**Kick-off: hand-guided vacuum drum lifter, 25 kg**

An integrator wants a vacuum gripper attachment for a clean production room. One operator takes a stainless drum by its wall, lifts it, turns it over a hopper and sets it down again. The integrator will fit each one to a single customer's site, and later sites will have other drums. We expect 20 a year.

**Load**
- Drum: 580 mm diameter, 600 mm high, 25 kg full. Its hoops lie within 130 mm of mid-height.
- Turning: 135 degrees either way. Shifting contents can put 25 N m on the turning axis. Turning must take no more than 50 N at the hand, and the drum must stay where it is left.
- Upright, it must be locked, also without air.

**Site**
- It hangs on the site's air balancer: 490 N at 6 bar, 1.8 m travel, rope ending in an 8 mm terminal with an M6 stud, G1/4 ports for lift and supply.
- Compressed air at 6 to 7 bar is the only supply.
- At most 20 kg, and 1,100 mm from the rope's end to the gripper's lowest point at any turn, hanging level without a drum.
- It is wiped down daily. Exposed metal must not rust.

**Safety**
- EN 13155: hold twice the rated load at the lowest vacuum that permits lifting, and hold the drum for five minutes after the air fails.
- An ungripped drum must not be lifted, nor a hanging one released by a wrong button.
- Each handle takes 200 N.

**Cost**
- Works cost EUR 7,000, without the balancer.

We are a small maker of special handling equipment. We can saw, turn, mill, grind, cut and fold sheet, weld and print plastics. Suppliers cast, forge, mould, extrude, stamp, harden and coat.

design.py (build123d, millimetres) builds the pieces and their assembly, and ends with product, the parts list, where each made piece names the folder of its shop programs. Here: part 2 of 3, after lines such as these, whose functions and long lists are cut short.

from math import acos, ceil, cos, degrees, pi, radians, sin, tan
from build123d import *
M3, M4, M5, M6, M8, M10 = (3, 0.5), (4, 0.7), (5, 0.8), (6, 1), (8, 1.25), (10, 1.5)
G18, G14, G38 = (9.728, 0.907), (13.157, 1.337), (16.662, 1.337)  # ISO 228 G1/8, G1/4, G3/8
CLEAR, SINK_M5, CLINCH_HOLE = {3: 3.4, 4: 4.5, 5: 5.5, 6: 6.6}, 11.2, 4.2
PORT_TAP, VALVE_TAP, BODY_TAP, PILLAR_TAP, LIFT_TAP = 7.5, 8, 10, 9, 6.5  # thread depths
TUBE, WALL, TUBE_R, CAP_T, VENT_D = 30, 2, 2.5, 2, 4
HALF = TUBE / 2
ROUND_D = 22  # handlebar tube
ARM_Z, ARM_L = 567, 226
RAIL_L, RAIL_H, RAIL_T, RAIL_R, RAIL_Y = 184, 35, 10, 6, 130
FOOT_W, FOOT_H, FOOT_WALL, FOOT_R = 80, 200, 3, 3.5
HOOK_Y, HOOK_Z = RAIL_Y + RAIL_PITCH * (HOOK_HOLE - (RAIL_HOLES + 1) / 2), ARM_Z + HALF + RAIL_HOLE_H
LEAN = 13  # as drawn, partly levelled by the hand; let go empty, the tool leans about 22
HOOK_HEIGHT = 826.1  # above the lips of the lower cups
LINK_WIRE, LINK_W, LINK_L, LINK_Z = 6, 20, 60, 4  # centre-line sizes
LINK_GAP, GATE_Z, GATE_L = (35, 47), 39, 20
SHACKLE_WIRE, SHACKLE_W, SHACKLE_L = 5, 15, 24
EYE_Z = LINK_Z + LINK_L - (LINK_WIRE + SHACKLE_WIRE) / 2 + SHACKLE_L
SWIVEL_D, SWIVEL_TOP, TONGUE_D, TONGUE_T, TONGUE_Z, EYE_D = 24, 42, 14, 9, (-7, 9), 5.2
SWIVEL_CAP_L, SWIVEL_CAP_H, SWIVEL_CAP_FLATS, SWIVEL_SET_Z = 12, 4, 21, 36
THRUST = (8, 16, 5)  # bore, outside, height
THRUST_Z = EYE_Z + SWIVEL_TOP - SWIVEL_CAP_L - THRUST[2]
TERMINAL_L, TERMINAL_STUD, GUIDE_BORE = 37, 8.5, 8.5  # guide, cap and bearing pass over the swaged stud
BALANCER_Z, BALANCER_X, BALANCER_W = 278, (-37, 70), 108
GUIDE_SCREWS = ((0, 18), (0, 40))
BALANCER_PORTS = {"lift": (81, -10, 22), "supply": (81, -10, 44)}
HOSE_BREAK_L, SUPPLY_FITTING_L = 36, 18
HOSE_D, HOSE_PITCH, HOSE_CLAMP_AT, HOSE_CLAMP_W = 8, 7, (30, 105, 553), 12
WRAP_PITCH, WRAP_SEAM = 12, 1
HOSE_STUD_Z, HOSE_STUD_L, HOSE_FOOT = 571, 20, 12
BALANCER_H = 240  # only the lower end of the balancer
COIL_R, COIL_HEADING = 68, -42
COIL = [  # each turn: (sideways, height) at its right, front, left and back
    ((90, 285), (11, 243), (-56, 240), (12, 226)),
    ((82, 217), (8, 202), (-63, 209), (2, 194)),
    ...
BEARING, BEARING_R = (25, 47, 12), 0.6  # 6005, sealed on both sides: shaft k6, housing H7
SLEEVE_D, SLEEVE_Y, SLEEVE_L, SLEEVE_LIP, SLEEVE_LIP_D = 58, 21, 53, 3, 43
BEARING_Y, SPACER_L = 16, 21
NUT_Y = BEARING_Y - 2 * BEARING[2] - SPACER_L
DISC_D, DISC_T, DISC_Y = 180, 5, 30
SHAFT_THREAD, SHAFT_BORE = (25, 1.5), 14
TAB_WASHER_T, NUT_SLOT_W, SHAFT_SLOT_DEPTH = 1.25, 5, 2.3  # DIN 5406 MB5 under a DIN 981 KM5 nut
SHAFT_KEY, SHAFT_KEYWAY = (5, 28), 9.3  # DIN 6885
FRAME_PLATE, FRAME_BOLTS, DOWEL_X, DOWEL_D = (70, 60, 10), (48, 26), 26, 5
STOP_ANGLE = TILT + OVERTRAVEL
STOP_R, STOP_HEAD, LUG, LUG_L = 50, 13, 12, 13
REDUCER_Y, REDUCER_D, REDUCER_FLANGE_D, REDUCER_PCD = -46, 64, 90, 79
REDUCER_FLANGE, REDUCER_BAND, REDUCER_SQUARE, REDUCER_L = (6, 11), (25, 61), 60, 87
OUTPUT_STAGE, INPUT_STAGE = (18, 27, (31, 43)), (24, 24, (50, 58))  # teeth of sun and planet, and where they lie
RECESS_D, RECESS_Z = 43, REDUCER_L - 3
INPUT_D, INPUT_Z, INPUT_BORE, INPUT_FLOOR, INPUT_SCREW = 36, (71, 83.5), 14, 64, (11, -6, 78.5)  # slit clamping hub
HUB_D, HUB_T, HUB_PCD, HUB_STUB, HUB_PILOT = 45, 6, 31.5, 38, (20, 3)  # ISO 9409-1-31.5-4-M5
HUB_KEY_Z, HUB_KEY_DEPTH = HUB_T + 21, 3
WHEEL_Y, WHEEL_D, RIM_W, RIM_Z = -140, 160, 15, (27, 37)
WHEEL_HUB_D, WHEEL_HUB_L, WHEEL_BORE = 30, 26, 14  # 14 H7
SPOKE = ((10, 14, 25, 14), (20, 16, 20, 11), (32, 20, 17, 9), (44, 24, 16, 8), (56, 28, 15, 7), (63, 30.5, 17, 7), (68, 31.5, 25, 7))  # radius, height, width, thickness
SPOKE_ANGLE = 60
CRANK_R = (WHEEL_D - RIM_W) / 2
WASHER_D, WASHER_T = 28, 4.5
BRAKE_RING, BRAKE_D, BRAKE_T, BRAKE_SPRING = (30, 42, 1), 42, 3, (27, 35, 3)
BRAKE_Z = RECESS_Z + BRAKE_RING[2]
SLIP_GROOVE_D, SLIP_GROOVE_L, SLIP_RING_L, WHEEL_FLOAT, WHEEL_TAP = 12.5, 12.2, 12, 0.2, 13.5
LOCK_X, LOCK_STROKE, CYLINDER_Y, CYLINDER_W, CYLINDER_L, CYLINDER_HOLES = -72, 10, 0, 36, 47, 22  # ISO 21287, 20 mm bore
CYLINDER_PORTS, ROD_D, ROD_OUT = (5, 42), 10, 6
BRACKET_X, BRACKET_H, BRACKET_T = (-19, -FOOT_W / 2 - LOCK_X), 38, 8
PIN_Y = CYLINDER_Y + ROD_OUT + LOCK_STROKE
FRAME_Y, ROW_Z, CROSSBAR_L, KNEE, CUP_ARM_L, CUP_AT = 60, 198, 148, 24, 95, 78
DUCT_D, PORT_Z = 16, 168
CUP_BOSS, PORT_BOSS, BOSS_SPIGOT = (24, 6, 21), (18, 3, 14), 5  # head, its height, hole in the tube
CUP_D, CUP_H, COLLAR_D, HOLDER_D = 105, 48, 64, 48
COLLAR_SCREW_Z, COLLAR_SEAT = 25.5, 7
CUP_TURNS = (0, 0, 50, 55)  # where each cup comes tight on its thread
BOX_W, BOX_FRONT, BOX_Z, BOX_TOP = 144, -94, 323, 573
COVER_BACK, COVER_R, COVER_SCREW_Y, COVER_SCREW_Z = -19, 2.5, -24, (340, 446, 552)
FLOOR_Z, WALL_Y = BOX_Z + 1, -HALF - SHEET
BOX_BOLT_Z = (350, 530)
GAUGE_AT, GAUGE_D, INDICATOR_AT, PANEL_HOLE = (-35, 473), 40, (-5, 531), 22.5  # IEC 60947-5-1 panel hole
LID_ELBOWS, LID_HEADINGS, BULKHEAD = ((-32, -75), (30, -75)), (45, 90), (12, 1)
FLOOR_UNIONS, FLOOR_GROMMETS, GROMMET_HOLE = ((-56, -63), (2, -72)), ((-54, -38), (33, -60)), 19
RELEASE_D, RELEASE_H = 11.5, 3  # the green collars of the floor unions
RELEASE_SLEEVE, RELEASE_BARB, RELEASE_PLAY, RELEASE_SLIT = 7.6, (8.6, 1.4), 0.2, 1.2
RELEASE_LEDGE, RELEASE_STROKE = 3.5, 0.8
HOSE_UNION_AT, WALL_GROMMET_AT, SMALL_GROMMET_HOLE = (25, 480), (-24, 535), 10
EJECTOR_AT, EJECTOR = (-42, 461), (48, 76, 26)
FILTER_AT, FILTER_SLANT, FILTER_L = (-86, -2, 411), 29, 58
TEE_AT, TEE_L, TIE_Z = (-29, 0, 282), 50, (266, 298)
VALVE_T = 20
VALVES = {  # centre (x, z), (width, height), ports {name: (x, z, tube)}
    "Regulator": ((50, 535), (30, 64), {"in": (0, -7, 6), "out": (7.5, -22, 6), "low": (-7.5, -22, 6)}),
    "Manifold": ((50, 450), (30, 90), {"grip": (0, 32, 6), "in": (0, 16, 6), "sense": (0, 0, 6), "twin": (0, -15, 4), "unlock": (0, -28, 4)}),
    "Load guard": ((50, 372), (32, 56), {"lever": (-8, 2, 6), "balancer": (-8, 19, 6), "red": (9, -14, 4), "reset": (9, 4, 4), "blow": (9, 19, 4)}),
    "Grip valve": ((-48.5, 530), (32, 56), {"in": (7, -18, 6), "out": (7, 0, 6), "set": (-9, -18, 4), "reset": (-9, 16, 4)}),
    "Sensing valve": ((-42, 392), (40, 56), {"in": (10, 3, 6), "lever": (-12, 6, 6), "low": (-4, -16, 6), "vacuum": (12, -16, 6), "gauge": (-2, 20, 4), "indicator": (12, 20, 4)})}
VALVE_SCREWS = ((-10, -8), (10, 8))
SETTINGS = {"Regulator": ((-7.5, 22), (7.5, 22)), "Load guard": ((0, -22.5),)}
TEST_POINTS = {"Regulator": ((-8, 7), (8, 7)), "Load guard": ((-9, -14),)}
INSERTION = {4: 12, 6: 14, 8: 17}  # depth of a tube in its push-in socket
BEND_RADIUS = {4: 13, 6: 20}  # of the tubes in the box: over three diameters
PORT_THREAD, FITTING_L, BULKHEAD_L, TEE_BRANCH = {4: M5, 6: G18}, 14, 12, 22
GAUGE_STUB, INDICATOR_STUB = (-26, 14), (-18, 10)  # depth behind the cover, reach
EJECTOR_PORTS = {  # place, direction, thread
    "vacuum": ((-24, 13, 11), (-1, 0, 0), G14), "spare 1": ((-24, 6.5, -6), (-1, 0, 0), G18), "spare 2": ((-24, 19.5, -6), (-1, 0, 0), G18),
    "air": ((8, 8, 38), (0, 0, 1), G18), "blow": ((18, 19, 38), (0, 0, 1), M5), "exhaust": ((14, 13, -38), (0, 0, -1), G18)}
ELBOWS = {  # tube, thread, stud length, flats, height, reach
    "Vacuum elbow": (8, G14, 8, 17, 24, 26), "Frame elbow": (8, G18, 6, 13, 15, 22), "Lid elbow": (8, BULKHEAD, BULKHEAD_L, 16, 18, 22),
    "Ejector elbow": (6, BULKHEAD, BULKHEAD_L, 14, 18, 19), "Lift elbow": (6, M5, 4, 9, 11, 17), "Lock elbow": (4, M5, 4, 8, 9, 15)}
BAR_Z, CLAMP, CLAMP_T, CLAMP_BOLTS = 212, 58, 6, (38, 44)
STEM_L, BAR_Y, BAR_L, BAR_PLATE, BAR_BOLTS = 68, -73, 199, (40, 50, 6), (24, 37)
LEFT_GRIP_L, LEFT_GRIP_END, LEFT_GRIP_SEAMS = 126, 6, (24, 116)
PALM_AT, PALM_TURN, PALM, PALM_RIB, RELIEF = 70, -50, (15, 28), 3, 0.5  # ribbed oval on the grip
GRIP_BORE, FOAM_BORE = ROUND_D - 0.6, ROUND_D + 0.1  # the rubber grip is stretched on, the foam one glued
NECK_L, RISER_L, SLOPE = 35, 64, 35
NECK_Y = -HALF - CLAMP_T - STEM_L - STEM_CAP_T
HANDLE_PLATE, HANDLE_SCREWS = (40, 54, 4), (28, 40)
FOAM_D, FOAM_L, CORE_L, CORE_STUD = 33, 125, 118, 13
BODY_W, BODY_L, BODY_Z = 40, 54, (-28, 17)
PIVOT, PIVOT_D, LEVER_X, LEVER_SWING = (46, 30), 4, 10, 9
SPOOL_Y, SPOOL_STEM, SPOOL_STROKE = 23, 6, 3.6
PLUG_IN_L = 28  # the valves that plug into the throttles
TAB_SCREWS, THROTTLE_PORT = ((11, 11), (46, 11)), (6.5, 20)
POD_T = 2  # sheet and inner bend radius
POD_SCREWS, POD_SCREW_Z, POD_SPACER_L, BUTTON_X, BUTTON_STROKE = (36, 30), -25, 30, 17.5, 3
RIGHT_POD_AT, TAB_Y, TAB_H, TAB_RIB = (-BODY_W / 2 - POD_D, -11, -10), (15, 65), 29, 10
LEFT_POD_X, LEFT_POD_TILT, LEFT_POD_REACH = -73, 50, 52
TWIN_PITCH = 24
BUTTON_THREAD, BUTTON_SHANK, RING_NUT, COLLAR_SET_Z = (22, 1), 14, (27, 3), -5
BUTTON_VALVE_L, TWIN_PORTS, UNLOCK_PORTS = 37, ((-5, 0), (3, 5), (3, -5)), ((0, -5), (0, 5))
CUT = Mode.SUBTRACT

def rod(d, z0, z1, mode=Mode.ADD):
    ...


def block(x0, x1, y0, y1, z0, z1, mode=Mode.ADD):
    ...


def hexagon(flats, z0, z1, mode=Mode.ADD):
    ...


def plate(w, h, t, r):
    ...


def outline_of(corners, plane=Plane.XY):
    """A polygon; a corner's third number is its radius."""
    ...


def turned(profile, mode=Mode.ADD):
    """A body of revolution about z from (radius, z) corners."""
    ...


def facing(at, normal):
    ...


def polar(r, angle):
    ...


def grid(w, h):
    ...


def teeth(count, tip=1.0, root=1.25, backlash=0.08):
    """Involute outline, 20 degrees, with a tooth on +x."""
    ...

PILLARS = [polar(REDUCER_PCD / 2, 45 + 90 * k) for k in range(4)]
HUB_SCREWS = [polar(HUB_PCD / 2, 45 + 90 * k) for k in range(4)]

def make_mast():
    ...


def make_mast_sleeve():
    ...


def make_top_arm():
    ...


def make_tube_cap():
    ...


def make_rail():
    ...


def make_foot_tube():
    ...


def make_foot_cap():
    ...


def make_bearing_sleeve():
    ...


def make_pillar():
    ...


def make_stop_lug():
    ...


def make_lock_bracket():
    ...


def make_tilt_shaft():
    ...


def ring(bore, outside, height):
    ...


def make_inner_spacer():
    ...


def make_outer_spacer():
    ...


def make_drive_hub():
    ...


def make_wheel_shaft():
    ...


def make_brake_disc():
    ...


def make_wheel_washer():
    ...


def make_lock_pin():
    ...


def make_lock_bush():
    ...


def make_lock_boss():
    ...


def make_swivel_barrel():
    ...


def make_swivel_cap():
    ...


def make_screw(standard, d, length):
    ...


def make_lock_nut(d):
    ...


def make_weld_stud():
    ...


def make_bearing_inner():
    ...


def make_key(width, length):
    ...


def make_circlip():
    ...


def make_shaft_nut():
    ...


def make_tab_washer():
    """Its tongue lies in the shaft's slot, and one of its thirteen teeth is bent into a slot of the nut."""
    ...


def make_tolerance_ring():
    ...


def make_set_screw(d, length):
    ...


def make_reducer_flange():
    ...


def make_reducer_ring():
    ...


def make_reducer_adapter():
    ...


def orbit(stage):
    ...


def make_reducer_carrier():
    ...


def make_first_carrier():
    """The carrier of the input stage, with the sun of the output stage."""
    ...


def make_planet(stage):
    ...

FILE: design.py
def make_reducer_sun():
    sun, _, (near, far) = INPUT_STAGE
    start, end = INPUT_Z
    with BuildPart() as gear:
        extrude(Pos(0, 0, near) * Rot(0, 0, 180 / sun) * teeth(sun), far + 1 - near)
        rod(20, far + 1, start)
        rod(INPUT_D, start, end)
        turned([(0, INPUT_FLOOR), (INPUT_BORE / 2, INPUT_FLOOR), (INPUT_BORE / 2, end - 0.8), (INPUT_BORE / 2 + 0.8, end), (0, end)], CUT)
        block(0, INPUT_D, -0.5, 0.5, start + 2, end, CUT)
        block(0, INPUT_D, -INPUT_D, 0, start + 2, start + 3, CUT)
        with Locations(INPUT_CLAMP):
            rod(7.5, 0, INPUT_D, CUT)
            rod(CLEAR[4], INPUT_SCREW[1], 0, CUT)
            rod(M4[0], -INPUT_D, 0, CUT)
    return gear.part


def make_handwheel():
    hub, inner, outer, (back, front) = WHEEL_HUB_D / 2, WHEEL_D / 2 - RIM_W, WHEEL_D / 2, RIM_Z
    with BuildPart() as spoke:
        for r, z, width, thickness in SPOKE:
            with BuildSketch(Plane.YZ.offset(r)), Locations((0, z)):
                RectangleRounded(width, thickness, 0.45 * thickness)
        loft()
    with BuildPart() as wheel:
        turned([(0, 0), (hub - 1, 0), (hub, 1), (hub, WHEEL_HUB_L, 1.5), (0, WHEEL_HUB_L)])
        turned([(inner - 1, back, 3), (outer, back, 1), (outer, front, 1), (inner + 1, front), (inner - 1, front - 3, 3)])
        with PolarLocations(0, 3, SPOKE_ANGLE):
            add(spoke.part)
        bore = WHEEL_BORE / 2
        turned([(0, 0), (bore + 0.8, 0), (bore, 0.8), (bore, WHEEL_HUB_L), (0, WHEEL_HUB_L)], CUT)
        with Locations((-CRANK_R, 0)):
            rod(M8[0], *RIM_Z, CUT)
    return wheel.part


def make_crank_spindle():
    with BuildPart() as spindle:
        turned([(0, -9), (4, -9), (4, 0), (7, 0), (7, 1.5), (5, 1.5), (5, 60), (6.5, 60), (6.5, 63), (0, 63)])
    return spindle.part


def make_crank_grip():
    with BuildPart() as grip:
        turned([(5.05, 1.6), (10, 1.6), (10.5, 28), (12, 30), (13.5, 86, 3), (0, 87), (0, 63.1), (6.6, 63.1), (6.6, 59.9), (5.05, 59.9)])
    return grip.part


def make_lock_cylinder():
    side = CYLINDER_W / 2
    with BuildPart() as cylinder:
        plate(CYLINDER_W, CYLINDER_W, CYLINDER_L, 6)
        with Locations(*[Rot(0, 0, angle) for angle in (0, 180, 270)]):  # sensor slots
            block(side - 2.5, side, -2.5, 2.5, 0, CYLINDER_L, CUT)
        for z in (9, CYLINDER_L - 10):  # seams of the end covers
            with BuildSketch(Plane.XY.offset(z)):
                Rectangle(CYLINDER_W + 2, CYLINDER_W + 2)
                RectangleRounded(CYLINDER_W - 1, CYLINDER_W - 1, 5.5, mode=CUT)
            extrude(amount=0.6, mode=CUT)
        with Locations(*grid(CYLINDER_HOLES, CYLINDER_HOLES)):
            rod(4.2, 0, CYLINDER_L, CUT)
            rod(9, CYLINDER_L - 3.5, CYLINDER_L, CUT)
        rod(ROD_D, 0, 14, CUT)
        rod(20, 14, 22 + LOCK_STROKE, CUT)
        rod(6, CYLINDER_L - 2, CYLINDER_L, CUT)
        with Locations(*[facing((0, side, z), (0, 1, 0)) for z in CYLINDER_PORTS]):
            rod(M5[0], 0, -5, CUT)
    return cylinder.part


def make_lock_piston():
    with BuildPart() as piston:
        rod(ROD_D - 0.06, CYLINDER_Y - PIN_Y, 14)
        rod(19.9, 14, 22)
        rod(M6[0], CYLINDER_Y - PIN_Y, CYLINDER_Y - PIN_Y + 11, CUT)
    return piston.part


# ======== Bought: suction cups
def make_cup_nipple():
    with BuildPart() as nipple:
        rod(G38[0], -9, 0)
        hexagon(22, 0, 7)
        rod(16, 7, 20)
        rod(9, -9, 20, CUT)
    return nipple.part


def make_cup_holder():
    with BuildPart() as holder:
        turned([(4.5, 20), (8, 20), (8, 15), (HOLDER_D / 2, 18, 2), (HOLDER_D / 2, 28), (4.5, 28)])
        hexagon(24, 11, 17)
        rod(16, 11, 20, CUT)
    return holder.part


def make_cup_collar():
    """One half of the clamp ring, with an ear at each end."""
    r = COLLAR_D / 2
    with BuildPart() as collar:
        with BuildSketch() as outline:
            Circle(r)
            SlotOverall(COLLAR_D + 12, 32)
            fillet([corner for corner in outline.vertices() if 10 < abs(corner.Y) < 20], 10)
        extrude(Pos(0, 0, 19) * outline.sketch, 11)
        fillet(collar.edges().group_by(Axis.Z)[0], 4)
        rod(HOLDER_D, 0, 30, CUT)
        with Locations(*[facing((x, COLLAR_SEAT, COLLAR_SCREW_Z), (0, 1, 0)) for x in (-r, r)]):
            rod(5, 0, 15, CUT)
            rod(2.7, -COLLAR_SEAT, 0, CUT)
        split(bisect_by=Plane.XZ.offset(-0.3), keep=Keep.BOTTOM)
    return collar.part


def make_collar_screw():
    with BuildPart() as screw:
        turned([(0, 0), (1.25, 0), (1.25, COLLAR_SEAT), (2.35, COLLAR_SEAT), (2.35, COLLAR_SEAT + 5, 0.8), (0, COLLAR_SEAT + 5)])
        hexagon(2, COLLAR_SEAT + 3.5, COLLAR_SEAT + 5, CUT)
        mirror(about=Plane.XY)
    return screw.part


def make_cup():
    r = CUP_D / 2
    with BuildPart() as cup:
        turned([(4.5, 28), (HOLDER_D / 2, 28), (HOLDER_D / 2, 30), (30, 30), (44, 38, 30), (r, CUP_H - 1), (r, CUP_H), (r - 1.5, CUP_H),
                (41, 40.5, 30), (26, 37), (4.5, 37)])
        with PolarLocations(24, 18):  # cleats against slipping
            block(-8, 8, -1.2, 1.2, 36, 40)
    return cup.part


# ======== Bought: air fittings and valves
def make_fitting(tube):
    d = tube + 4
    with BuildPart() as fitting:
        rod(PORT_THREAD[tube][0], -5, 0)
        hexagon({4: 8, 6: 12}[tube], 0, 5)
        turned([(0, 5), (d / 2 - 0.1, 5), (d / 2 - 0.1, 11.5), (d / 2 - 1, 11.5), (d / 2 - 1, 13), (d / 2, 13), (d / 2, FITTING_L), (0, FITTING_L)])
        rod(tube - 1.5, -5, 4, CUT)
        rod(tube, 4, FITTING_L, CUT)
    return fitting.part


def socket(tube, start, end):
    """A push-in socket along z with its release ring."""
    rod(tube + 4.5, start, end - 2.5)
    rod(tube + 2, end - 2.5, end - 1)
    rod(tube + 4, end - 1, end)


def make_elbow(tube, thread, stud, flats, height, reach):
    with BuildPart() as elbow:
        rod(thread[0], -stud, 0)
        hexagon(flats, 0, height / 3)
        rod(tube + 3, 0, height)
        with Locations((0, 0, height)):
            Sphere(tube / 2 + 1.8)
        with Locations(facing((0, 0, height), (1, 0, 0))):
            rod(tube + 2.6, 0, reach / 2)
            socket(tube, reach * 0.4, reach)
            rod(tube, reach - INSERTION[tube], reach, CUT)
            rod(tube - 1, -1.5, reach, CUT)
        rod(min(tube - 2, thread[0] / 2), -stud, height, CUT)
        if thread == BULKHEAD:  # 6 mm socket inside the box
            rod(6, -stud, -4, CUT)
    return elbow.part


def union_mouth(angle):
    """Where the tube leaves a bulkhead union whose socket stands at this angle."""
    return Pos(0, 0, 6) * Rot(0, angle, 0) * Pos(0, 0, 4 + angle / 4)


def make_union(angle, tube=6, collar=True):
    with BuildPart() as union:
        rod(BULKHEAD[0], -BULKHEAD_L, 0)
        hexagon(15, 0, 3)
        rod(11, 3, 6)
        with Locations((0, 0, 6)):
            Sphere(6.2 if angle else 3)
        with Locations(union_mouth(angle)):
            rod(12, -4 - angle / 4, 0)
            rod(tube, -5 - angle / 4, 0, CUT)
            if collar:
                rod(RELEASE_SLEEVE + RELEASE_PLAY, -RELEASE_LEDGE, 0, CUT)
                rod(RELEASE_BARB[0] + RELEASE_PLAY, -RELEASE_LEDGE - RELEASE_BARB[1] - RELEASE_STROKE, -RELEASE_LEDGE, CUT)
        rod(6, -BULKHEAD_L, -4, CUT)
        rod(4, -4, 6, CUT)
    return union.part


def make_release_collar():
    """Its four barbed fingers snap behind the ledge in the union's mouth; a push on its head frees the tube."""
    bore, head, sleeve, barb, tip = 3, RELEASE_D / 2, RELEASE_SLEEVE / 2, RELEASE_BARB[0] / 2, -RELEASE_LEDGE - RELEASE_BARB[1]
    with BuildPart() as collar:
        turned([(bore, tip), (sleeve - RELEASE_PLAY, tip), (barb, -RELEASE_LEDGE), (sleeve, -RELEASE_LEDGE), (sleeve, RELEASE_STROKE),
                (head, RELEASE_STROKE), (head, RELEASE_H), (bore, RELEASE_H)])
        with PolarLocations(0, 4):
            block(0, head, -RELEASE_SLIT / 2, RELEASE_SLIT / 2, tip, RELEASE_STROKE, CUT)
    return collar.part


def make_plug(thread, length, head, height, key):
    with BuildPart() as plug:
        turned([(0, -length), (thread[0] / 2, -length), (thread[0] / 2, 0), (head / 2, 0), (head / 2, height - 0.6), (head / 2 - 0.7, height), (0, height)])
        hexagon(key, -2, height, CUT)
    return plug.part


def make_test_point():
    with BuildPart() as nipple:
        turned([(0, -5), (M5[0] / 2, -5), (M5[0] / 2, 0), (3, 0), (3, 6), (2.2, 7), (3, 8), (3, 11, 0.8), (0, 11)])
        hexagon(8, 0, 4)
    return nipple.part


def make_hose_fitting(length, body):
    """A G1/4 stud, a hexagon and a push-in socket for the coiled hose."""
    with BuildPart() as fitting:
        rod(G14[0], -8, 0)
        hexagon(17, 0, 6)
        rod(16, 0, body)
        socket(HOSE_D, body, length)
        rod(HOSE_D, length - INSERTION[HOSE_D], length, CUT)
        rod(6, -8, length, CUT)
    return fitting.part


def make_plug_in_valve(outlet):
    """A spring-loaded poppet on a 6 mm stem; its far end is a push-in socket, or an adjusting cap with a silencer."""
    with BuildPart() as valve:
        rod(6.04, -INSERTION[6], 0)
        rod(12, 0, 18)
        if outlet == "socket":
            socket(6, 18, PLUG_IN_L)
            rod(6, PLUG_IN_L - INSERTION[6], PLUG_IN_L, CUT)
        else:
            hexagon(11, 18, 22)
            turned([(0, 22), (5, 22), (4.5, PLUG_IN_L, 1.5), (0, PLUG_IN_L)])
        rod(4, -INSERTION[6], 20, CUT)
    return valve.part


def make_hose_clamp():
    """A loop round the twin hose, on a foot that the stud's nut holds."""
    x, _, z = HOSE_CLAMP_AT
    with BuildPart() as clamp:
        with BuildSketch(Plane.XZ):
            with Locations((x, z)):
                SlotCenterToCenter(HOSE_PITCH, HOSE_D + 3.5, rotation=90)
            add(outline_of([(HALF, z + 2), (HALF + HOSE_FOOT, z + 2), (HALF + HOSE_FOOT, HOSE_STUD_Z + 7, 1), (HALF, HOSE_STUD_Z + 7)]))
            with Locations((x, z)):
                SlotCenterToCenter(HOSE_PITCH, HOSE_D, rotation=90, mode=CUT)
        extrude(amount=HOSE_CLAMP_W / 2, both=True)
        with Locations(facing((HALF, 0, HOSE_STUD_Z), (1, 0, 0))):
            rod(CLEAR[5], 0, HOSE_FOOT, CUT)
            rod(7, 0, 1, CUT)
    return clamp.part


def make_silencer(thread, d, length):
    with BuildPart() as silencer:
        turned([(0, -4), (thread[0] / 2, -4), (thread[0] / 2, 0), (d / 2 - 0.2, 0), (d / 2 - 0.8, length, 2), (0, length)])
        hexagon(d, 0, 3)
    return silencer.part


def make_tee():
    with BuildPart() as tee:
        rod(11, -8, 8)
        for way in ((0, 0, 1), (0, 0, -1)):
            with Locations(facing((0, 0, 0), way)):
                socket(8, 8, TEE_L / 2)
        with Locations(Plane.XZ):
            rod(9, 0, 8)
            socket(6, 8, TEE_BRANCH)
            rod(6, 0, TEE_BRANCH, CUT)
        rod(8, -TEE_L / 2, TEE_L / 2, CUT)
    return tee.part


def make_tie():
    """Round the mast, through a saddle and round the tee."""
    x = TEE_AT[0]
    with BuildPart() as tie:
        with BuildSketch():
            RectangleRounded(TUBE + 2.4, TUBE + 2.4, TUBE_R + 1.2)
            with Locations((x, 0)):
                Circle(7.45)
                Rectangle(27, 6)
                Circle(6.25, mode=CUT)
            RectangleRounded(TUBE, TUBE, TUBE_R, mode=CUT)
        extrude(amount=2.4, both=True)
    return tie.part


def make_filter():
    end = FILTER_L
    with BuildPart() as part:
        turned([(4, 0), (6.5, 0), (6.5, 2), (9.5, 3, 2), (9.5, 11), (8.5, 11), (8.5, 12), (9.2, 12), (9.2, end - 15), (7.4, end - 15),
                (7.4, end - 14), (8.2, end - 14), (8.2, end - 6, 1.5), (6, end - 6), (6, end - 4), (7, end - 4), (7, end), (4, end),
                (4, end - INSERTION[8]), (2.8, end - INSERTION[8]), (2.8, INSERTION[8]), (4, INSERTION[8])])
    return part.part


def make_short_tube(a, b):
    """8 mm tube from one push-in mouth to another."""
    (start, out), (end, into) = leaving(TOOL.inverse() * a), entering(TOOL.inverse() * b)
    with BuildPart() as tube:
        with BuildLine() as path:
            Line(start - out * INSERTION[8], start)
            Spline(start, end, tangents=(out, into))
            Line(end, end + into * INSERTION[8])
        with BuildSketch(Plane(start - out * INSERTION[8], z_dir=out)):
            Circle(4.02)
            Circle(2.8, mode=CUT)
        sweep(path=Wire(path.line.edges()))
    return tube.part


def make_valve(name):
    _, (w, h), ports = VALVES[name]
    with BuildPart() as setting:  # a setting screw with its locknut
        hexagon(9, 0, 3)
        rod(6, 3, 10)
        hexagon(3, 7, 10, CUT)
    with BuildPart() as valve:
        plate(w, h, VALVE_T, 2)
        for x, y in SETTINGS.get(name, ()):
            with Locations((x, y, VALVE_T)):
                add(setting.part)
        for place in TEST_POINTS.get(name, ()):
            with Locations(place):
                rod(M5[0], VALVE_T - PORT_TAP, VALVE_T, CUT)
        for x, y, tube in ports.values():
            with Locations((x, y)):
                rod(PORT_THREAD[tube][0], VALVE_T - PORT_TAP, VALVE_T, CUT)
        with Locations(*VALVE_SCREWS):
            rod(M4[0], 0, 8, CUT)
    return valve.part


def make_ejector():
    w, h, t = EJECTOR
    with BuildPart() as ejector:
        block(-w / 2, w / 2, 0, t, -h / 2, h / 2)
        chamfer(ejector.edges(), 0.6)
        for at, normal, thread in EJECTOR_PORTS.values():
            with Locations(facing(at, normal)):
                rod(thread[0], 0, -10, CUT)
        with Locations(*[facing((x, 0, z), (0, -1, 0)) for x, z in VALVE_SCREWS]):
            rod(M4[0], 0, -8, CUT)
    return ejector.part


def make_throttle():
    with BuildPart() as throttle:
        turned([(0, -6), (G18[0] / 2, -6), (G18[0] / 2, 0), (7, 0), (7, 13), (5, 13), (5, 14.5), (6.5, 14.5), (6.5, 16.5), (5, 16.5),
                (5, 18), (7.5, 18), (7.5, 26, 1), (0, 26)])
        with PolarLocations(7.7, 16):  # knurled knob
            rod(1.2, 18, 26, CUT)
        with Locations(facing((0, 0, THROTTLE_PORT[0]), (1, 0, 0))):
            socket(6, 0, THROTTLE_PORT[1])
            rod(6, -2, THROTTLE_PORT[1], CUT)
        rod(3, -6, THROTTLE_PORT[0], CUT)
    return throttle.part


# ======== Bought: gauge, indicator, buttons, grips
def stub_down(z, reach):
    """The elbow behind a panel instrument."""
    rod(10, z - 5, z + 6)
    with Locations(facing((0, 0, z), (0, -1, 0))):
        socket(4, 0, reach)
        rod(4, 4, reach, CUT)


def make_gauge():
    r = GAUGE_D / 2
    with BuildPart() as gauge:
        turned([(0, -20), (r - 1, -20), (r - 1, 0), (r + 0.5, 0), (r + 0.5, 4.5, 2.5), (r - 3.5, 4.5), (r - 4, 3.5), (r - 4, -1), (0, -1)])
        stub_down(*GAUGE_STUB)
    return gauge.part


def make_gauge_dial():
    with BuildPart() as dial:
        rod(GAUGE_D - 8, -1, 0.5)
        with PolarLocations(GAUGE_D / 2 - 6.5, 11, -45, 270, endpoint=True):
            block(-1.5, 1.5, -0.25, 0.25, 0.2, 0.5, CUT)
        rod(1.5, -1, 0.5, CUT)
    return dial.part


def make_gauge_needle():
    with BuildPart() as needle:
        extrude(outline_of([(-8, -1.6), (13, -0.3), (13, 0.3), (-8, 1.6)], Plane.XY.offset(1.2)), 0.5)
        rod(4.5, 0.5, 2)
        rod(1.5, -1, 0.5)
    return needle.part


def make_gauge_glass():
    with BuildPart() as glass:
        rod(GAUGE_D - 8, 2.5, 3.5)
    return glass.part


def make_indicator():
    with BuildPart() as indicator:
        turned([(0, -12), (11, -12), (11, 0), (13, 0), (12, 9, 1), (0, 9)])
        stub_down(*INDICATOR_STUB)
    return indicator.part


def make_indicator_dome():
    with BuildPart() as dome:
        turned([(0, 9), (10, 9), (10, 11.5, 1.5), (6.5, 11.5), (6, 10.5), (4, 14.5, 4), (0, 14.5)])
    return dome.part


def make_twin_bezel():
    with BuildPart() as bezel:
        plate(27, 48, 13, 4)
        rod(BUTTON_THREAD[0], -BUTTON_SHANK, 0)
        with Locations((0, -TWIN_PITCH / 2), (0, TWIN_PITCH / 2)):
            rod(19.2, 9 - BUTTON_STROKE, 13, CUT)
        block(-12, 12, -22.5, 22.5, 12, 13, CUT)
    return bezel.part


def make_twin_face():
    with BuildPart() as face:
        block(-12, 12, -22.5, 22.5, 12, 13)
        with Locations((0, -TWIN_PITCH / 2), (0, TWIN_PITCH / 2)):
            rod(19.2, 12, 13, CUT)
    return face.part


def make_unlock_bezel():
    with BuildPart() as bezel:
        turned([(0, -BUTTON_SHANK), (11, -BUTTON_SHANK), (11, 0), (14.2, 0), (14.2, 9, 1.5), (12.1, 9), (12.1, 5 - BUTTON_STROKE), (0, 5 - BUTTON_STROKE)])
    return bezel.part


def make_button(d):
    with BuildPart() as button:
        turned([(0, 0), (d / 2, 0), (d / 2, 5.5, 1), (0, 5.5)])
    return button.part


def make_ring_nut():
    d, height = RING_NUT
    with BuildPart() as nut:
        add(ring(BUTTON_THREAD[0], d, height))
        with PolarLocations(d / 2, 4, 45):
            block(-1, 1, -1.5, 1.5, 0, height, CUT)
    return nut.part


def make_button_valve(ports):
    """Its collar slides on the button's shank, and a cone-point screw locks it there."""
    end = 6 - BUTTON_VALVE_L
    with BuildPart() as valve:
        block(-13.5, 13.5, -14, 14, -11, 0)
        block(-13, 13, -11, 11, end, -11)
        rod(BUTTON_THREAD[0] + 0.1, POD_T + RING_NUT[1] - BUTTON_SHANK - 0.5, 0, CUT)
        with Locations(COLLAR_SET):
            rod(M3[0], -1, 5, CUT)
        with Locations(*[facing((x, y, end), (0, 0, -1)) for x, y in ports]):
            socket(4, 0, 6)
            rod(4, 6 - INSERTION[4], 6, CUT)
    return valve.part


def make_foam_grip():
    with BuildPart() as grip:
        turned([(FOAM_BORE / 2, 0), (FOAM_D / 2, 0, 4), (FOAM_D / 2, FOAM_L, 7), (0, FOAM_L), (0, CORE_L), (FOAM_BORE / 2, CORE_L)])
    return grip.part


def make_left_grip():
    end, bore = LEFT_GRIP_L, GRIP_BORE / 2
    swell = [(15.5, 0, 3), (15.5, 25, 200), (18.5, 72, 200), (16, 108, 40), (17, end - 7, 8), (15.5, end - 1, 3)]
    with BuildSketch(Plane.XZ) as palm:
        with Locations(Pos(0, PALM_AT) * Rot(0, 0, 30)), GridLocations(0, PALM_RIB, 1, 18):
            Rectangle(4 * PALM[0], PALM_RIB / 3)
        with Locations((0, PALM_AT)):
            Ellipse(PALM[0] - 2, PALM[1] - 2, mode=Mode.INTERSECT)
            add(Ellipse(*PALM, mode=Mode.PRIVATE) - Ellipse(PALM[0] - 0.8, PALM[1] - 0.8, mode=Mode.PRIVATE))
    with BuildPart() as grooves:
        extrude(palm.sketch, ROUND_D)
        for z in LEFT_GRIP_SEAMS:
            rod(2 * ROUND_D, z, z + 0.8)
        turned([(0, 0), *[(r - RELIEF, z, blend) for r, z, blend in swell], (0, end)], CUT)
    with BuildPart() as grip:
        turned([(bore, 0), *swell, (1.5, end), (1.5, end - LEFT_GRIP_END), (bore, end - LEFT_GRIP_END)])
        add(grooves.part, mode=CUT)
    return grip.part


# ======== Bought: link, shackle and the balancer's lower end
def wire_along(path, d):
    with BuildSketch(Plane(path @ 0, z_dir=path % 0)) as section:
        Circle(d / 2)
    sweep(section.sketch, path)


def make_link():
    r = LINK_W / 2
    with BuildPart() as link:
        with BuildLine(Plane.XZ) as path:
            Line((r, LINK_GAP[1]), (r, LINK_L - r))
            CenterArc((0, LINK_L - r), r, 0, 180)
            Line((-r, LINK_L - r), (-r, r))
            CenterArc((0, r), r, 180, 180)
            Line((r, r), (r, LINK_GAP[0]))
        wire_along(Wire(path.line.edges()), LINK_WIRE)
    return link.part


def make_link_gate():
    end = GATE_L / 2
    with BuildPart() as gate:
        hexagon(10, -end, end)
        turned([(3, -end), (4, -end), (6, 3 - end), (6, end - 3), (4, end), (3, end)], Mode.INTERSECT)
    return gate.part


def make_shackle():
    r = SHACKLE_W / 2
    with BuildPart() as shackle:
        with BuildLine(Plane.YZ) as path:
            Line((-r, -3), (-r, r - SHACKLE_L))
            CenterArc((0, r - SHACKLE_L), r, 180, 180)
            Line((r, r - SHACKLE_L), (r, -3))
        wire_along(Wire(path.line.edges()), SHACKLE_WIRE)
        with Locations(Plane.XZ.offset(r), Plane.XZ.offset(-r)):
            rod(10, -2.7, 2.7)
            rod(M5[0], -2.7, 2.7, CUT)
    return shackle.part


def make_shackle_pin():
    end = SHACKLE_W / 2 + 2.7
    with BuildPart() as pin:
        turned([(0, -end), (2.5, -end), (2.5, 5.4 - end), (2.45, 5.4 - end), (2.45, end), (4.5, end), (4.5, end + 3.5, 1.5), (0, end + 3.5)])
        hexagon(3, end + 1, end + 3.5, CUT)
    return pin.part


def make_wire_end():
    r = THRUST[0] / 2 - 0.02
    with BuildPart() as terminal:
        turned([(0, -TERMINAL_STUD), (2.4, -TERMINAL_STUD), (M6[0] / 2, 0.6 - TERMINAL_STUD), (M6[0] / 2, 0), (r, 0), (r, TERMINAL_L - 5), (2.2, TERMINAL_L), (0, TERMINAL_L)])
    return terminal.part


def make_balancer():
    (left, right), side = BALANCER_X, BALANCER_W / 2
    with BuildPart() as balancer:
        block(left + 3, right - 3, 3 - side, side - 3, 3, BALANCER_H)
        fillet(balancer.edges().filter_by(Axis.Z), 6)
        block(left, right, -side, side, 0, 3)  # end cover with its turned-up rims
        for x in (left, right - 3):
            block(x, x + 3, -side, side, 3, 22)
        with Locations(*[facing((left, y, 12), (-1, 0, 0)) for y in (-38, 0, 38)], *[facing((x, y, 0), (0, 0, -1)) for x, y in ((45, -33), (45, 26), (-25, -33))]):
            rod(9, 0, 4)
            rod(6, 4, 8)
        with BuildSketch():  # hose bracket with a keyhole
            add(outline_of([(right, -52), (right + 16, -44, 4), (right + 16, -24, 5), (right, -24)]))
            with Locations((right + 7, -42)):
                Circle(3.5, mode=CUT)
                Rectangle(3, 30, align=(Align.CENTER, Align.MIN), mode=CUT)
        extrude(amount=3)
        block(right - 3, right + 22, -10, 12, 10, 56)  # port block
        with Locations(*BALANCER_PORT.values()):
            rod(G14[0], 0, -10, CUT)
        block(-32, 20, side - 3, side + 26, 130, BALANCER_H)  # valve block
        with Locations(*[facing((-32, side + y, z), (-1, 0, 0)) for y in (5, 19) for z in (150, 185, 220)]):
            rod(8, 0, 3)
        rod(6, 0, 30, CUT)
        with Locations(*GUIDE_SCREWS):
            rod(M4[0], 0, 10, CUT)
    return balancer.part


def make_wire_guide():
    with BuildPart() as guide:
        extrude(outline_of([(-10, -10, 4), (12, -10, 4), (12, 50, 4), (-10, 50, 4)]), -5)
        rod(GUIDE_BORE, -5, 0, CUT)
        with Locations(*[facing((x, y, -5), (0, 0, -1)) for x, y in GUIDE_SCREWS]):
            CounterSinkHole(CLEAR[4] / 2, 4.48, 5, 90)
    return guide.part


# ======== Places
HOOK = Pos(0, 0, HOOK_HEIGHT)
TOOL = HOOK * Rot(LEAN, 0, 0) * Pos(0, -HOOK_Y, -HOOK_Z)
FLIP, LEFTWARD, RIGHTWARD = Rot(180, 0, 0), Rot(0, -90, 0), Rot(0, 90, 0)
PLACES = {}


def forward(y, x=0, z=0):
    """A place on the tool whose z points at the operator."""
    return TOOL * Pos(x, y, z) * Rot(90, 0, 0)

def backward(y, x=0, z=0):
    """A place on the tool whose z points at the drum."""
    return TOOL * Pos(x, y, z) * Rot(-90, 0, 0)


def up(z):
    return Pos(0, 0, z)


def spin(angle):
    return Rot(0, 0, angle)


def point(place, at=(0, 0, 0)):
    return [round(v, 3) for v in (place * Pos(*at)).position]


def way(place, direction=(0, 0, 1)):
    return [round(v, 6) for v in (place * Pos(*direction)).position - place.position]


def copies(name, piece, *places):
    PLACES[name] = places
    return [place * piece for place in places]


ROWS = [TOOL, TOOL * Rot(0, 180, 0)]
CUP_ARMS = [row * Pos(side * CROSSBAR_L / 2, FRAME_Y, ROW_Z) * spin(side * KNEE) * Rot(0, side * 90, 0) for row in ROWS for side in (-1, 1)]
CUP_BOSSES = [arm * Pos(0, HALF, CUP_AT) * Rot(-90, 0, 0) for arm in CUP_ARMS]
CUPS = [boss * up(CUP_BOSS[1]) * spin(turn) for boss, turn in zip(CUP_BOSSES, CUP_TURNS)]
FRAME_PORT = forward(FRAME_Y - HALF, 0, PORT_Z)
REDUCER, WHEEL, CYLINDER = forward(REDUCER_Y), forward(WHEEL_Y), forward(CYLINDER_Y, LOCK_X)
PLANETS, FIRST_PLANETS = ([REDUCER * spin(120 * k) * Pos(orbit(stage), 0, stage[2][0]) for k in range(3)] for stage in (OUTPUT_STAGE, INPUT_STAGE))
INPUT_CLAMP = facing(INPUT_SCREW, (0, -1, 0))
LUGS = [backward(HALF) * spin(-side * STOP_ANGLE) * Pos(-side * (STOP_HEAD + LUG) / 2, -STOP_R) for side in (1, -1)]
CRANK = WHEEL * Pos(-CRANK_R, 0, RIM_Z[1])
BEARINGS = [forward(NUT_Y + BEARING[2]), forward(BEARING_Y)]
FRAME_SCREWS = [backward(FRAME_Y - HALF, x, z) for x, z in grid(*FRAME_BOLTS)]
BAR = TOOL * Pos(-HALF, BAR_Y, BAR_Z) * LEFTWARD * spin(90)
RISER = TOOL * Pos(0, NECK_Y - NECK_L, BAR_Z) * Rot(SLOPE, 0, 0)
HANDLE = RISER * Pos(0, -BODY_L / 2, RISER_L + HANDLE_PLATE[2] - BODY_Z[0])
SPOOLS = [HANDLE * Pos(x, SPOOL_Y, 0) for x in (-LEVER_X, LEVER_X)]
PODS = [HANDLE * Pos(*RIGHT_POD_AT),
        TOOL * Pos(LEFT_POD_X, BAR_Y, BAR_Z) * Rot(LEFT_POD_TILT, 0, 0) * spin(90) * Pos(-LEFT_POD_REACH, 0, -ROUND_D / 2)]
POD_POSTS = [pod * Pos(POD_T, y, POD_SCREW_Z + z) * RIGHTWARD for pod in PODS for y, z in grid(*POD_SCREWS)]
TWIN, UNLOCK = (pod * Pos(BUTTON_X, 0, 0) for pod in PODS)
BUTTON_VALVES = [button * up(-POD_T - RING_NUT[1]) for button in (TWIN, UNLOCK)]
COLLAR_SET = facing((BUTTON_THREAD[0] / 2, 0, COLLAR_SET_Z), (1, 0, 0))
ON_WALL = {name: forward(WALL_Y, *valve[0]) for name, valve in VALVES.items()}
EJECTOR_PLACE = TOOL * Pos(EJECTOR_AT[0], -HALF, EJECTOR_AT[1])
PORTS = {(name, port): ON_WALL[name] * Pos(x, y, VALVE_T) for name, valve in VALVES.items() for port, (x, y, _) in valve[2].items()}
PORTS |= {("Ejector", port): EJECTOR_PLACE * facing(at, normal) for port, (at, normal, _) in EJECTOR_PORTS.items()}
FITTINGS = {tube: [PORTS[name, port] for name, valve in VALVES.items() for port, size in valve[2].items() if size[2] == tube] for tube in (4, 6)}
COVER_SCREWS = [TOOL * facing((side * BOX_W / 2, COVER_SCREW_Y, z), (side, 0, 0)) for side in (-1, 1) for z in COVER_SCREW_Z]
UNIONS = [TOOL * Pos(x, y, FLOOR_Z) * Rot(0, 180, 0) for x, y in FLOOR_UNIONS]
LID_PORTS = [TOOL * Pos(x, y, BOX_TOP) * spin(heading) for (x, y), heading in zip(LID_ELBOWS, LID_HEADINGS)]
HOSE_UNION, WALL_GROMMET = backward(-HALF, *HOSE_UNION_AT), forward(-HALF, *WALL_GROMMET_AT)
BULKHEADS = [*LID_PORTS, *UNIONS, HOSE_UNION]
GAUGE, INDICATOR = forward(BOX_FRONT, *GAUGE_AT), forward(BOX_FRONT, *INDICATOR_AT)
FILTER, TEE = TOOL * Pos(*FILTER_AT) * Rot(0, 180 - FILTER_SLANT, 0), TOOL * Pos(*TEE_AT)
SWIVEL_SET = facing((0, SWIVEL_D / 2, SWIVEL_SET_Z), (0, 1, 0))
EYE, BALANCER = HOOK * up(EYE_Z), HOOK * up(BALANCER_Z)
BALANCER_PORT = {name: facing(at, (0, -1, 0)) for name, at in BALANCER_PORTS.items()}
HOSE_STUD = TOOL * Pos(HALF, HOSE_CLAMP_AT[1], HOSE_STUD_Z) * RIGHTWARD


# ======== Tubes: a run is a list of (point, direction)
def leaving(place):
    return Vector(point(place)), Vector(way(place))


def entering(place):
    return Vector(point(place)), -Vector(way(place))


def port(valve, name):
    return PORTS[valve, name] * up(FITTING_L)


def elbow_mouth(name):
    height, reach = ELBOWS[name][4:]
    return PLACES[name][0] * Pos(reach, 0, height) * RIGHTWARD


def throttle_mouth(k):
    return PLACES["Throttle"][k] * Pos(THROTTLE_PORT[1], 0, THROTTLE_PORT[0]) * RIGHTWARD


def smooth(*stations, on=TOOL):
    """A hanging run through plain points and (point, direction) pairs."""
    spots = [s[0] if len(s) == 2 else Vector(point(on, s)) for s in stations]
    legs = [(b - a).normalized() for a, b in zip(spots, spots[1:])]
    return [s if len(s) == 2 else (spots[k], (legs[max(k - 1, 0)] + legs[min(k, len(legs) - 1)]).normalized()) for k, s in enumerate(stations)]


def routed(d, start, end, leads, *corners):
    """A run of straights and arcs between two stations; leads: how far from these its first and last corners lie."""
    (first, out), (last, into), r = start, end, BEND_RADIUS[d]
    spots = [first, first + out * leads[0], *[Vector(point(TOOL, corner)) for corner in corners], last - into * leads[1], last]
    run = [start]
    for before, corner, after in zip(spots, spots[1:], spots[2:]):
        ahead, onward = (corner - before).normalized(), (after - corner).normalized()
        inward, angle = (onward - ahead * ahead.dot(onward)).normalized(), ahead.get_angle(onward)
        centre, steps = corner + (inward - ahead * tan(radians(angle / 2))) * r, ceil(angle / 25)
        for u, v in (polar(1, angle * k / steps) for k in range(steps + 1)):
            spot = centre + (ahead * v - inward * u) * r
            if min((spot - run[-1][0]).length, (spot - last).length) > 0.5:
                run.append((spot, ahead * u + inward * v))
    return [*run, end]


def strand(run, r, angle):
    """The run of one tube inside a wrapped bundle."""
    side, out = Vector(1, 0, 0), []
    for p, d in run:
        side = (side - d * side.dot(d)).normalized()
        u, v = polar(r, angle)
        out.append((p + side * u + d.cross(side) * v, d))
    return out


def cable(d, run, finish="black plastic", bodies=None):
    through = [[body, [round(v, 3) for v in p], [round(v, 4) for v in t]] for body, (p, t) in zip(bodies or ["tool"] * len(run), run)]
    return {"d": d, "finish": finish, "through": through}


def spiral_wrap(d, run, turning_end=0):
    """A sleeve and the seam that winds round it; its last stations may turn with the cup frame."""
    fixed = run[:len(run) - turning_end]
    track = Wire([Edge.make_bezier(a, a + s * (b - a).length / 3, b - t * (b - a).length / 3, b) for (a, s), (b, t) in zip(fixed, fixed[1:])])
    count = round(4 * track.length / WRAP_PITCH)
    centre = [(track @ (k / count), track % (k / count)) for k in range(count + 1)]
    sides = [strand(centre, d / 2, 90 * k) for k in range(4)]
    seam = smooth(*[tuple(sides[k % 4][k][0]) for k in range(count + 1)], on=Pos())
    return cable(d, run, "#16161a plastic", ["tool"] * len(fixed) + ["cup frame"] * turning_end), cable(WRAP_SEAM, seam, "#34343c plastic")


def coil():
    quarters = [Vector(side, depth, z) for turn in COIL for (side, z), depth in zip(turn, (0, -COIL_R, 0, COIL_R))]
    stations = []
    for k, (a, b) in enumerate(zip(quarters, quarters[1:])):
        outward = Vector(*polar(COIL_R * (1 - cos(pi / 4)), -45 - 90 * k))
        stations += [tuple(a), tuple((a + b) / 2 + outward)]
    return smooth(*stations, tuple(quarters[-1]), (-100, -50, 73), on=HOOK * spin(COIL_HEADING))[1:-1]


def cables():
    def floor_exit(k):
        return leaving(TOOL * Pos(*FLOOR_GROMMETS[k], FLOOR_Z) * FLIP)

    def link(d, a, b, leads, *corners):
        return cable(d, routed(d, leaving(a), entering(b), leads, *corners))

    def signal(a, onward, leads, *corners, **finish):
        """A 4 mm tube that leaves the box through a grommet."""
        return cable(4, routed(4, leaving(a), onward[0], leads, *corners) + onward[1:], **finish)

    inside = [place * up(-BULKHEAD_L) * FLIP for place in BULKHEADS]
    clamp = [leaving(TOOL * Pos(*HOSE_CLAMP_AT) * Rot(90, 0, 0) * up(side * HOSE_CLAMP_W / 2)) for side in (-1, 1)]
    hose = smooth(*coil(), (-104, 200, 657), (-94, 243, 632), (-64, 274, 609), (-24, 284, 591), (12, 268, 575), (30, 232, 562), (31, 180, 556), *clamp)
    supply, lift = ([(p + Vector(0, 0, side * HOSE_PITCH / 2), d) for p, d in hose] for side in (1, -1))
    supply = smooth(leaving(BALANCER * BALANCER_PORT["supply"] * up(SUPPLY_FITTING_L)), tuple((TOOL.inverse() * BALANCER * Pos(68, -66, 22)).position), *supply,
                    (30, 60, 560), (30, 10, 582), entering(elbow_mouth("Lid elbow")))
    lift = smooth(leaving(BALANCER * BALANCER_PORT["lift"] * up(HOSE_BREAK_L)), tuple((TOOL.inverse() * BALANCER * Pos(68, -76, 11)).position), *lift,
                  (29, 62, 540), (26, 35, 500), entering(HOSE_UNION * union_mouth(0)))
    levers = smooth(floor_exit(1), (36, -68, 289), (37, -90, 264), (36, -130, 240), (33, -166, 230), (31, -188, 246), (31, -186, 268))[:-1]
    buttons = smooth(floor_exit(0), (-37, -38, 298), (-6, -35, 282), (21, -35, 261), (27, -37, 232), (29, -47, 186), (29, -80, 161), (22, -123, 159), (9, -160, 170), (-2, -174, 188), (-17, -174, 202))
    unlock = smooth((-24, -46, 288), (-19, -46, 250), (-20, -47, 215), (-24, -42, 175), (-36, -24, 145))
    lock = smooth((-48, -27, 118), (-27, -32, 103), (-17, -32, 78), (-28, -36, 52), (-50, -36, 36))
    loop = smooth((-29, -4, 165), (-31, -15, 122), (-33, -22, 91), (-44, -21, 62), (-72, -8, 41), (-100, 6, 52), (-114, 14, 82), (-98, 22, 120), (-72, 26, 148), (-46, 27, 163))
    vacuum = smooth(leaving(TEE * up(-TEE_L / 2) * FLIP), (-29, 0, 210), *loop, entering(elbow_mouth("Frame elbow")))
    twin, single = ([place * Pos(x, y, -BUTTON_VALVE_L) * FLIP for x, y in ports] for place, ports in zip(BUTTON_VALVES, (TWIN_PORTS, UNLOCK_PORTS)))
    to_twin = [[*strand(buttons, 2.6, 120 * k), entering(twin[k])] for k in range(3)]
    to_unlock = smooth(strand(buttons, 5, 60)[0], *unlock, (-60, -26, 128), entering(single[0]))
    to_lift = [*strand(levers, 3.2, 0), entering(elbow_mouth("Lift elbow"))]
    gauge, indicator = (place * up(z) * Rot(90, 0, 0) * up(reach) for place, (z, reach) in ((GAUGE, GAUGE_STUB), (INDICATOR, INDICATOR_STUB)))
    red, green = "#e8405c plastic", "#1c8a5a plastic"
    return [
        cable(3, [leaving(BALANCER * FLIP), entering(HOOK * up(THRUST_Z + TERMINAL_L))], "blackened steel", ["balancer", "wire"]),
        *[cable(HOSE_D, run, red, ["balancer"] * 23 + ["wire"] * 28 + ["tool"] * (len(run) - 51)) for run in (supply, lift)],
        *[cable(8, smooth((x, 68, 130), (x - 8, 70, 70), (x, 68, 15), (x + 30, 64, -2), (x + 62, 56, 2), on=BALANCER), bodies=["balancer"] * 5) for x in (-26, -16)],
        link(6, inside[1], port("Regulator", "in"), (15, 15)),
        link(6, port("Regulator", "out"), port("Manifold", "in"), (20, 20)),
        link(6, port("Regulator", "low"), port("Sensing valve", "low"), (32, 21)),
        link(6, port("Manifold", "grip"), port("Grip valve", "in"), (20, 20)),
        link(6, port("Manifold", "sense"), port("Sensing valve", "in"), (20, 20)),
        link(6, port("Grip valve", "out"), inside[0], (13, 7)),
        cable(6, smooth(leaving(elbow_mouth("Ejector elbow")), (-12, -36, 586), (-25, -13, 581), (-33, -2, 558), entering(port("Ejector", "air")))),
        cable(8, vacuum, bodies=["tool"] * (len(vacuum) - 3) + ["cup frame"] * 3),
        cable(6, smooth(leaving(TEE * Rot(90, 0, 0) * up(TEE_BRANCH)), (-27, -59, 283), entering(UNIONS[1] * union_mouth(45) * up(3)))),
        link(6, inside[3], port("Sensing valve", "vacuum"), (9, 19)),
        link(4, port("Sensing valve", "gauge"), gauge, (21, 6), (-54, -90, 372), (-19, -82, 325), (-18, -83, 412)),  # both loops lie foremost, so that the cover lifts off
        link(4, port("Sensing valve", "indicator"), indicator, (29, 8), (-18, -90, 402), (22, -79, 398), (9, -85, 454)),
        link(6, port("Sensing valve", "lever"), inside[2], (25, 5)),
        cable(6, smooth(leaving(UNIONS[0] * union_mouth(0) * up(3)), (-44, -60, 290), (-1, -51, 293), (25, -63, 290), (34, -88, 261), (22, -110, 253), entering(throttle_mouth(1) * up(PLUG_IN_L)))),
        cable(6, routed(6, leaving(port("Load guard", "lever")), to_lift[0], (34, 6)) + to_lift[1:]),
        link(6, inside[4], port("Load guard", "balancer"), (14, 31)),
        signal(port("Manifold", "twin"), to_twin[0], (33, 7), (3, -58, 380)),
        signal(port("Grip valve", "set"), to_twin[1], (9, 2), (-59, -65, 498), (-63, -58, 423), finish=green),
        signal(port("Load guard", "red"), to_twin[2], (18, 11), (-30, -39, 349), finish=red),
        link(4, port("Load guard", "reset"), port("Grip valve", "reset"), (9, 14), (56, -76, 419), (39, -77, 486), (-10, -61, 538)),
        signal(port("Load guard", "blow"), [entering(WALL_GROMMET), entering(port("Ejector", "blow"))], (16, 10), (26, -54, 442), (11, -47, 468)),
        signal(port("Manifold", "unlock"), to_unlock, (6, 7), (38, -83, 412)),
        cable(4, smooth(leaving(single[1]), (-72, -30, 129), *lock, entering(elbow_mouth("Lock elbow")))),
        *spiral_wrap(10.5, loop, 2), *spiral_wrap(15, levers), *spiral_wrap(11, buttons), *spiral_wrap(6.5, unlock), *spiral_wrap(6.5, lock)]


# ======== Words of the product
def made(name, finish="stainless steel", material="stainless steel 304", folder=None, threads=()):
    piece = {"folder": folder or name.lower().replace(" ", "_"), "material": material, "finish": finish}
    return {name: piece | ({"threads": list(threads)} if threads else {})}


def bought(what, finish, material, grams, *threads):
    return {"bought": what, "finish": finish, "material": material, "grams": grams} | ({"threads": list(threads)} if threads else {})


def steel(what, grams, *threads):
    return bought(what, "stainless steel", "stainless steel 304", grams, *threads)


def plated(what, grams, *threads):
    return bought(what, "chrome", "brass C360", grams, *threads)


def male(thread, z0, z1, place=Pos()):
    return {"male": True, "d": thread[0], "pitch": thread[1], "from": point(place, (0, 0, z0)), "to": point(place, (0, 0, z1))}


def female(thread, z0, z1, place=Pos()):
    return male(thread, z0, z1, place) | {"male": False}


def valve_threads(name):
    screws = [female(M4, 0, 8, Pos(x, y)) for x, y in VALVE_SCREWS] + [female(M5, VALVE_T, VALVE_T - PORT_TAP, Pos(x, y)) for x, y in TEST_POINTS.get(name, ())]
    return [female(PORT_THREAD[tube], VALVE_T, VALVE_T - PORT_TAP, Pos(x, y)) for x, y, tube in VALVES[name][2].values()] + screws


def every(*names):
    """The copies of pieces; a name with a number stands for itself."""
    return [copy for name in names for copy in ([f"{name}-{k + 1}" for k in range(len(PLACES[name]))] if name in PLACES else [name])]


def place_of(copy):
    name, _, number = copy.rpartition("-")
    return PLACES[name][int(number) - 1]


def put(*names, side=(0, 0, 1), travel=40):
    """One step a copy; it comes from that side of its own coordinates."""
    return [{"put": [copy], "from": way(place_of(copy), side), "travel": travel} for copy in every(*names)]


def put_unit(*names, side=(0, 0, 1), travel=40):
    return [put(names[0], side=side, travel=travel)[0] | {"put": every(*names)}]


def put_group(name, steps, place, side=(0, 0, 1), travel=60):
    return [{"group": name, "steps": steps}, {"put": ["@" + name], "from": way(place, side), "travel": travel}]


def joined(how, base, *names):
    return [[copy, base, how] for copy in every(*names)]


def joint(name, kind, on, moves, place, span=None, axis=(0, 0, 1), **words):
    return {"name": name, "type": kind, "on": on, "moves": moves, "at": point(place), "axis": way(place, axis)} | ({"range": list(span)} if span else {}) | words


if __name__ == "__main__":
    assembly = Compound(children=[
        *copies("Balancer", make_balancer(), BALANCER),  # Balancer
        *copies("Wire guide", make_wire_guide(), BALANCER),  # Wire guide
        *copies("Guide screw", make_screw("ISO10642", 4, 12), *[BALANCER * Pos(x, y, -5) * FLIP for x, y in GUIDE_SCREWS]),  # Guide screw
        *copies("Hose-break valve", make_hose_fitting(HOSE_BREAK_L, 22), BALANCER * BALANCER_PORT["lift"]),  # Hose-break valve
        *copies("Supply fitting", make_hose_fitting(SUPPLY_FITTING_L, 7), BALANCER * BALANCER_PORT["supply"]),  # Supply fitting
        *copies("Wire end", make_wire_end(), HOOK * up(THRUST_Z)),  # Wire end
        *copies("Wire nut", make_lock_nut(6), HOOK * up(THRUST_Z) * FLIP),  # Wire nut
        *copies("Thrust race", ring(THRUST[0], THRUST[1] - 0.2, 3.4), HOOK * up(THRUST_Z)),  # Thrust race
        *copies("Thrust washer", ring(THRUST[0] + 0.2, THRUST[1], 1.6), HOOK * up(THRUST_Z + 3.4)),  # Thrust washer
        *copies("Swivel barrel", make_swivel_barrel(), EYE),  # Swivel barrel
        *copies("Swivel cap", make_swivel_cap(), EYE * up(SWIVEL_TOP)),  # Swivel cap
        *copies("Swivel set screw", make_set_screw(3, 3), EYE * SWIVEL_SET),  # Swivel set screw
        *copies("Shackle", make_shackle(), EYE),  # Shackle
        *copies("Shackle pin", make_shackle_pin(), EYE * Rot(90, 0, 0)),  # Shackle pin
        *copies("Link", make_link(), HOOK * up(LINK_Z)),  # Link
        *copies("Link gate", make_link_gate(), HOOK * Pos(LINK_W / 2, 0, LINK_Z + GATE_Z)),  # Link gate

        *copies("Foot tube", make_foot_tube(), TOOL),  # Foot tube
        *copies("Foot cap", make_foot_cap(), *[row * up(FOOT_H / 2 - CAP_T) for row in ROWS]),  # Foot cap
        *copies("Mast", make_mast(), TOOL * up(FOOT_H / 2)),  # Mast
        *copies("Mast sleeve", make_mast_sleeve(), *[forward(HALF, 0, z) for z in BOX_BOLT_Z]),  # Mast sleeve
        *copies("Top arm", make_top_arm(), backward(0, 0, ARM_Z)),  # Top arm
        *copies("Rail", make_rail(), TOOL * Pos(0, RAIL_Y, ARM_Z + HALF) * Plane.YZ.location),  # Rail
        *copies("Tube cap", make_tube_cap(), *[arm * up(CUP_ARM_L) for arm in CUP_ARMS], backward(ARM_L, 0, ARM_Z)),  # Tube cap
        *copies("Bearing sleeve", make_bearing_sleeve(), forward(SLEEVE_Y)),  # Bearing sleeve
        *copies("Pillar", make_pillar(), *[forward(-HALF, x, z) for x, z in PILLARS]),  # Pillar
        *copies("Stop lug", make_stop_lug(), *LUGS),  # Stop lug
        *copies("Lock bracket", make_lock_bracket(), backward(CYLINDER_Y, LOCK_X)),  # Lock bracket
        *copies("Lock boss", make_lock_boss(), backward(CYLINDER_Y + BRACKET_T, LOCK_X)),  # Lock boss
        *copies("Hose stud", make_weld_stud(), HOSE_STUD),  # Hose stud
        *copies("Hose clamp", make_hose_clamp(), TOOL * Pos(0, HOSE_CLAMP_AT[1], 0)),  # Hose clamp
        *copies("Hose nut", make_lock_nut(5), HOSE_STUD * up(HOSE_FOOT)),  # Hose nut

        *copies("Bearing outer", ring(32, *BEARING[1:]), *BEARINGS),  # Bearing outer
        *copies("Bearing inner", make_bearing_inner(), *BEARINGS),  # Bearing inner
        *copies("Outer spacer", make_outer_spacer(), forward(BEARING_Y - BEARING[2])),  # Outer spacer
        *copies("Inner spacer", make_inner_spacer(), forward(BEARING_Y - BEARING[2])),  # Inner spacer
        *copies("Circlip", make_circlip(), backward(BEARING_Y)),  # Circlip
        *copies("Tilt shaft", make_tilt_shaft(), forward(DISC_Y)),  # Tilt shaft
        *copies("Tab washer", make_tab_washer(), forward(NUT_Y)),  # Tab washer
        *copies("Shaft nut", make_shaft_nut(), forward(NUT_Y - TAB_WASHER_T)),  # Shaft nut
        *copies("Drive hub", make_drive_hub(), backward(REDUCER_Y)),  # Drive hub
        *copies("Hub key", make_key(*SHAFT_KEY), backward(REDUCER_Y + HUB_KEY_Z, SHAFT_BORE / 2 - HUB_KEY_DEPTH)),  # Hub key
        *copies("Hub screw", make_screw("ISO10642", 5, 12), *[backward(REDUCER_Y + HUB_T, x, z) for x, z in HUB_SCREWS]),  # Hub screw
        *copies("Reducer flange", make_reducer_flange(), REDUCER),  # Reducer flange
        *copies("Reducer ring", make_reducer_ring(), REDUCER),  # Reducer ring
        *copies("Reducer adapter", make_reducer_adapter(), REDUCER),  # Reducer adapter
        *copies("Reducer carrier", make_reducer_carrier(), REDUCER),  # Reducer carrier
        *copies("Reducer planet", make_planet(OUTPUT_STAGE), *PLANETS),  # Reducer planet
        *copies("First carrier", make_first_carrier(), REDUCER),  # First carrier
        *copies("First planet", make_planet(INPUT_STAGE), *FIRST_PLANETS),  # First planet
        *copies("Reducer sun", make_reducer_sun(), REDUCER),  # Reducer sun
        *copies("Input screw", make_screw("ISO4762", 4, 16), REDUCER * INPUT_CLAMP),  # Input screw
        *copies("Reducer screw", make_screw("ISO7380", 4, 12), *[REDUCER * Pos(x, y, REDUCER_FLANGE[1]) for x, y in PILLARS]),  # Reducer screw
        *copies("Brake ring", ring(*BRAKE_RING), REDUCER * up(RECESS_Z)),  # Brake ring
        *copies("Brake disc", make_brake_disc(), REDUCER * up(BRAKE_Z)),  # Brake disc
        *copies("Brake spring", ring(*BRAKE_SPRING), REDUCER * up(BRAKE_Z + BRAKE_T)),  # Brake spring
        *copies("Wheel shaft", make_wheel_shaft(), REDUCER),  # Wheel shaft
        *copies("Tolerance ring", make_tolerance_ring(), WHEEL * up((WHEEL_HUB_L - SLIP_RING_L) / 2)),  # Tolerance ring
        *copies("Handwheel", make_handwheel(), WHEEL),  # Handwheel
        *copies("Wheel washer", make_wheel_washer(), WHEEL * up(WHEEL_HUB_L + WHEEL_FLOAT)),  # Wheel washer
        *copies("Wheel screw", make_screw("ISO10642", 5, 16), WHEEL * up(WHEEL_HUB_L + WHEEL_FLOAT + WASHER_T)),  # Wheel screw
        *copies("Crank spindle", make_crank_spindle(), CRANK),  # Crank spindle
        *copies("Crank grip", make_crank_grip(), CRANK),  # Crank grip

        *copies("Lock bush", make_lock_bush(), backward(CYLINDER_Y, LOCK_X)),  # Lock bush
        *copies("Lock pin", make_lock_pin(), backward(PIN_Y, LOCK_X)),  # Lock pin
        *copies("Lock cylinder", make_lock_cylinder(), CYLINDER),  # Lock cylinder
        *copies("Lock piston", make_lock_piston(), CYLINDER),  # Lock piston
        *copies("Cylinder screw", make_screw("ISO4762", 4, 50), *[CYLINDER * Pos(x, y, CYLINDER_L - 3.5) for x, y in grid(CYLINDER_HOLES, CYLINDER_HOLES)]),  # Cylinder screw
        *copies("Lock elbow", make_elbow(*ELBOWS["Lock elbow"]), TOOL * Pos(LOCK_X, CYLINDER_Y - CYLINDER_PORTS[0], CYLINDER_W / 2) * spin(-75)),  # Lock elbow
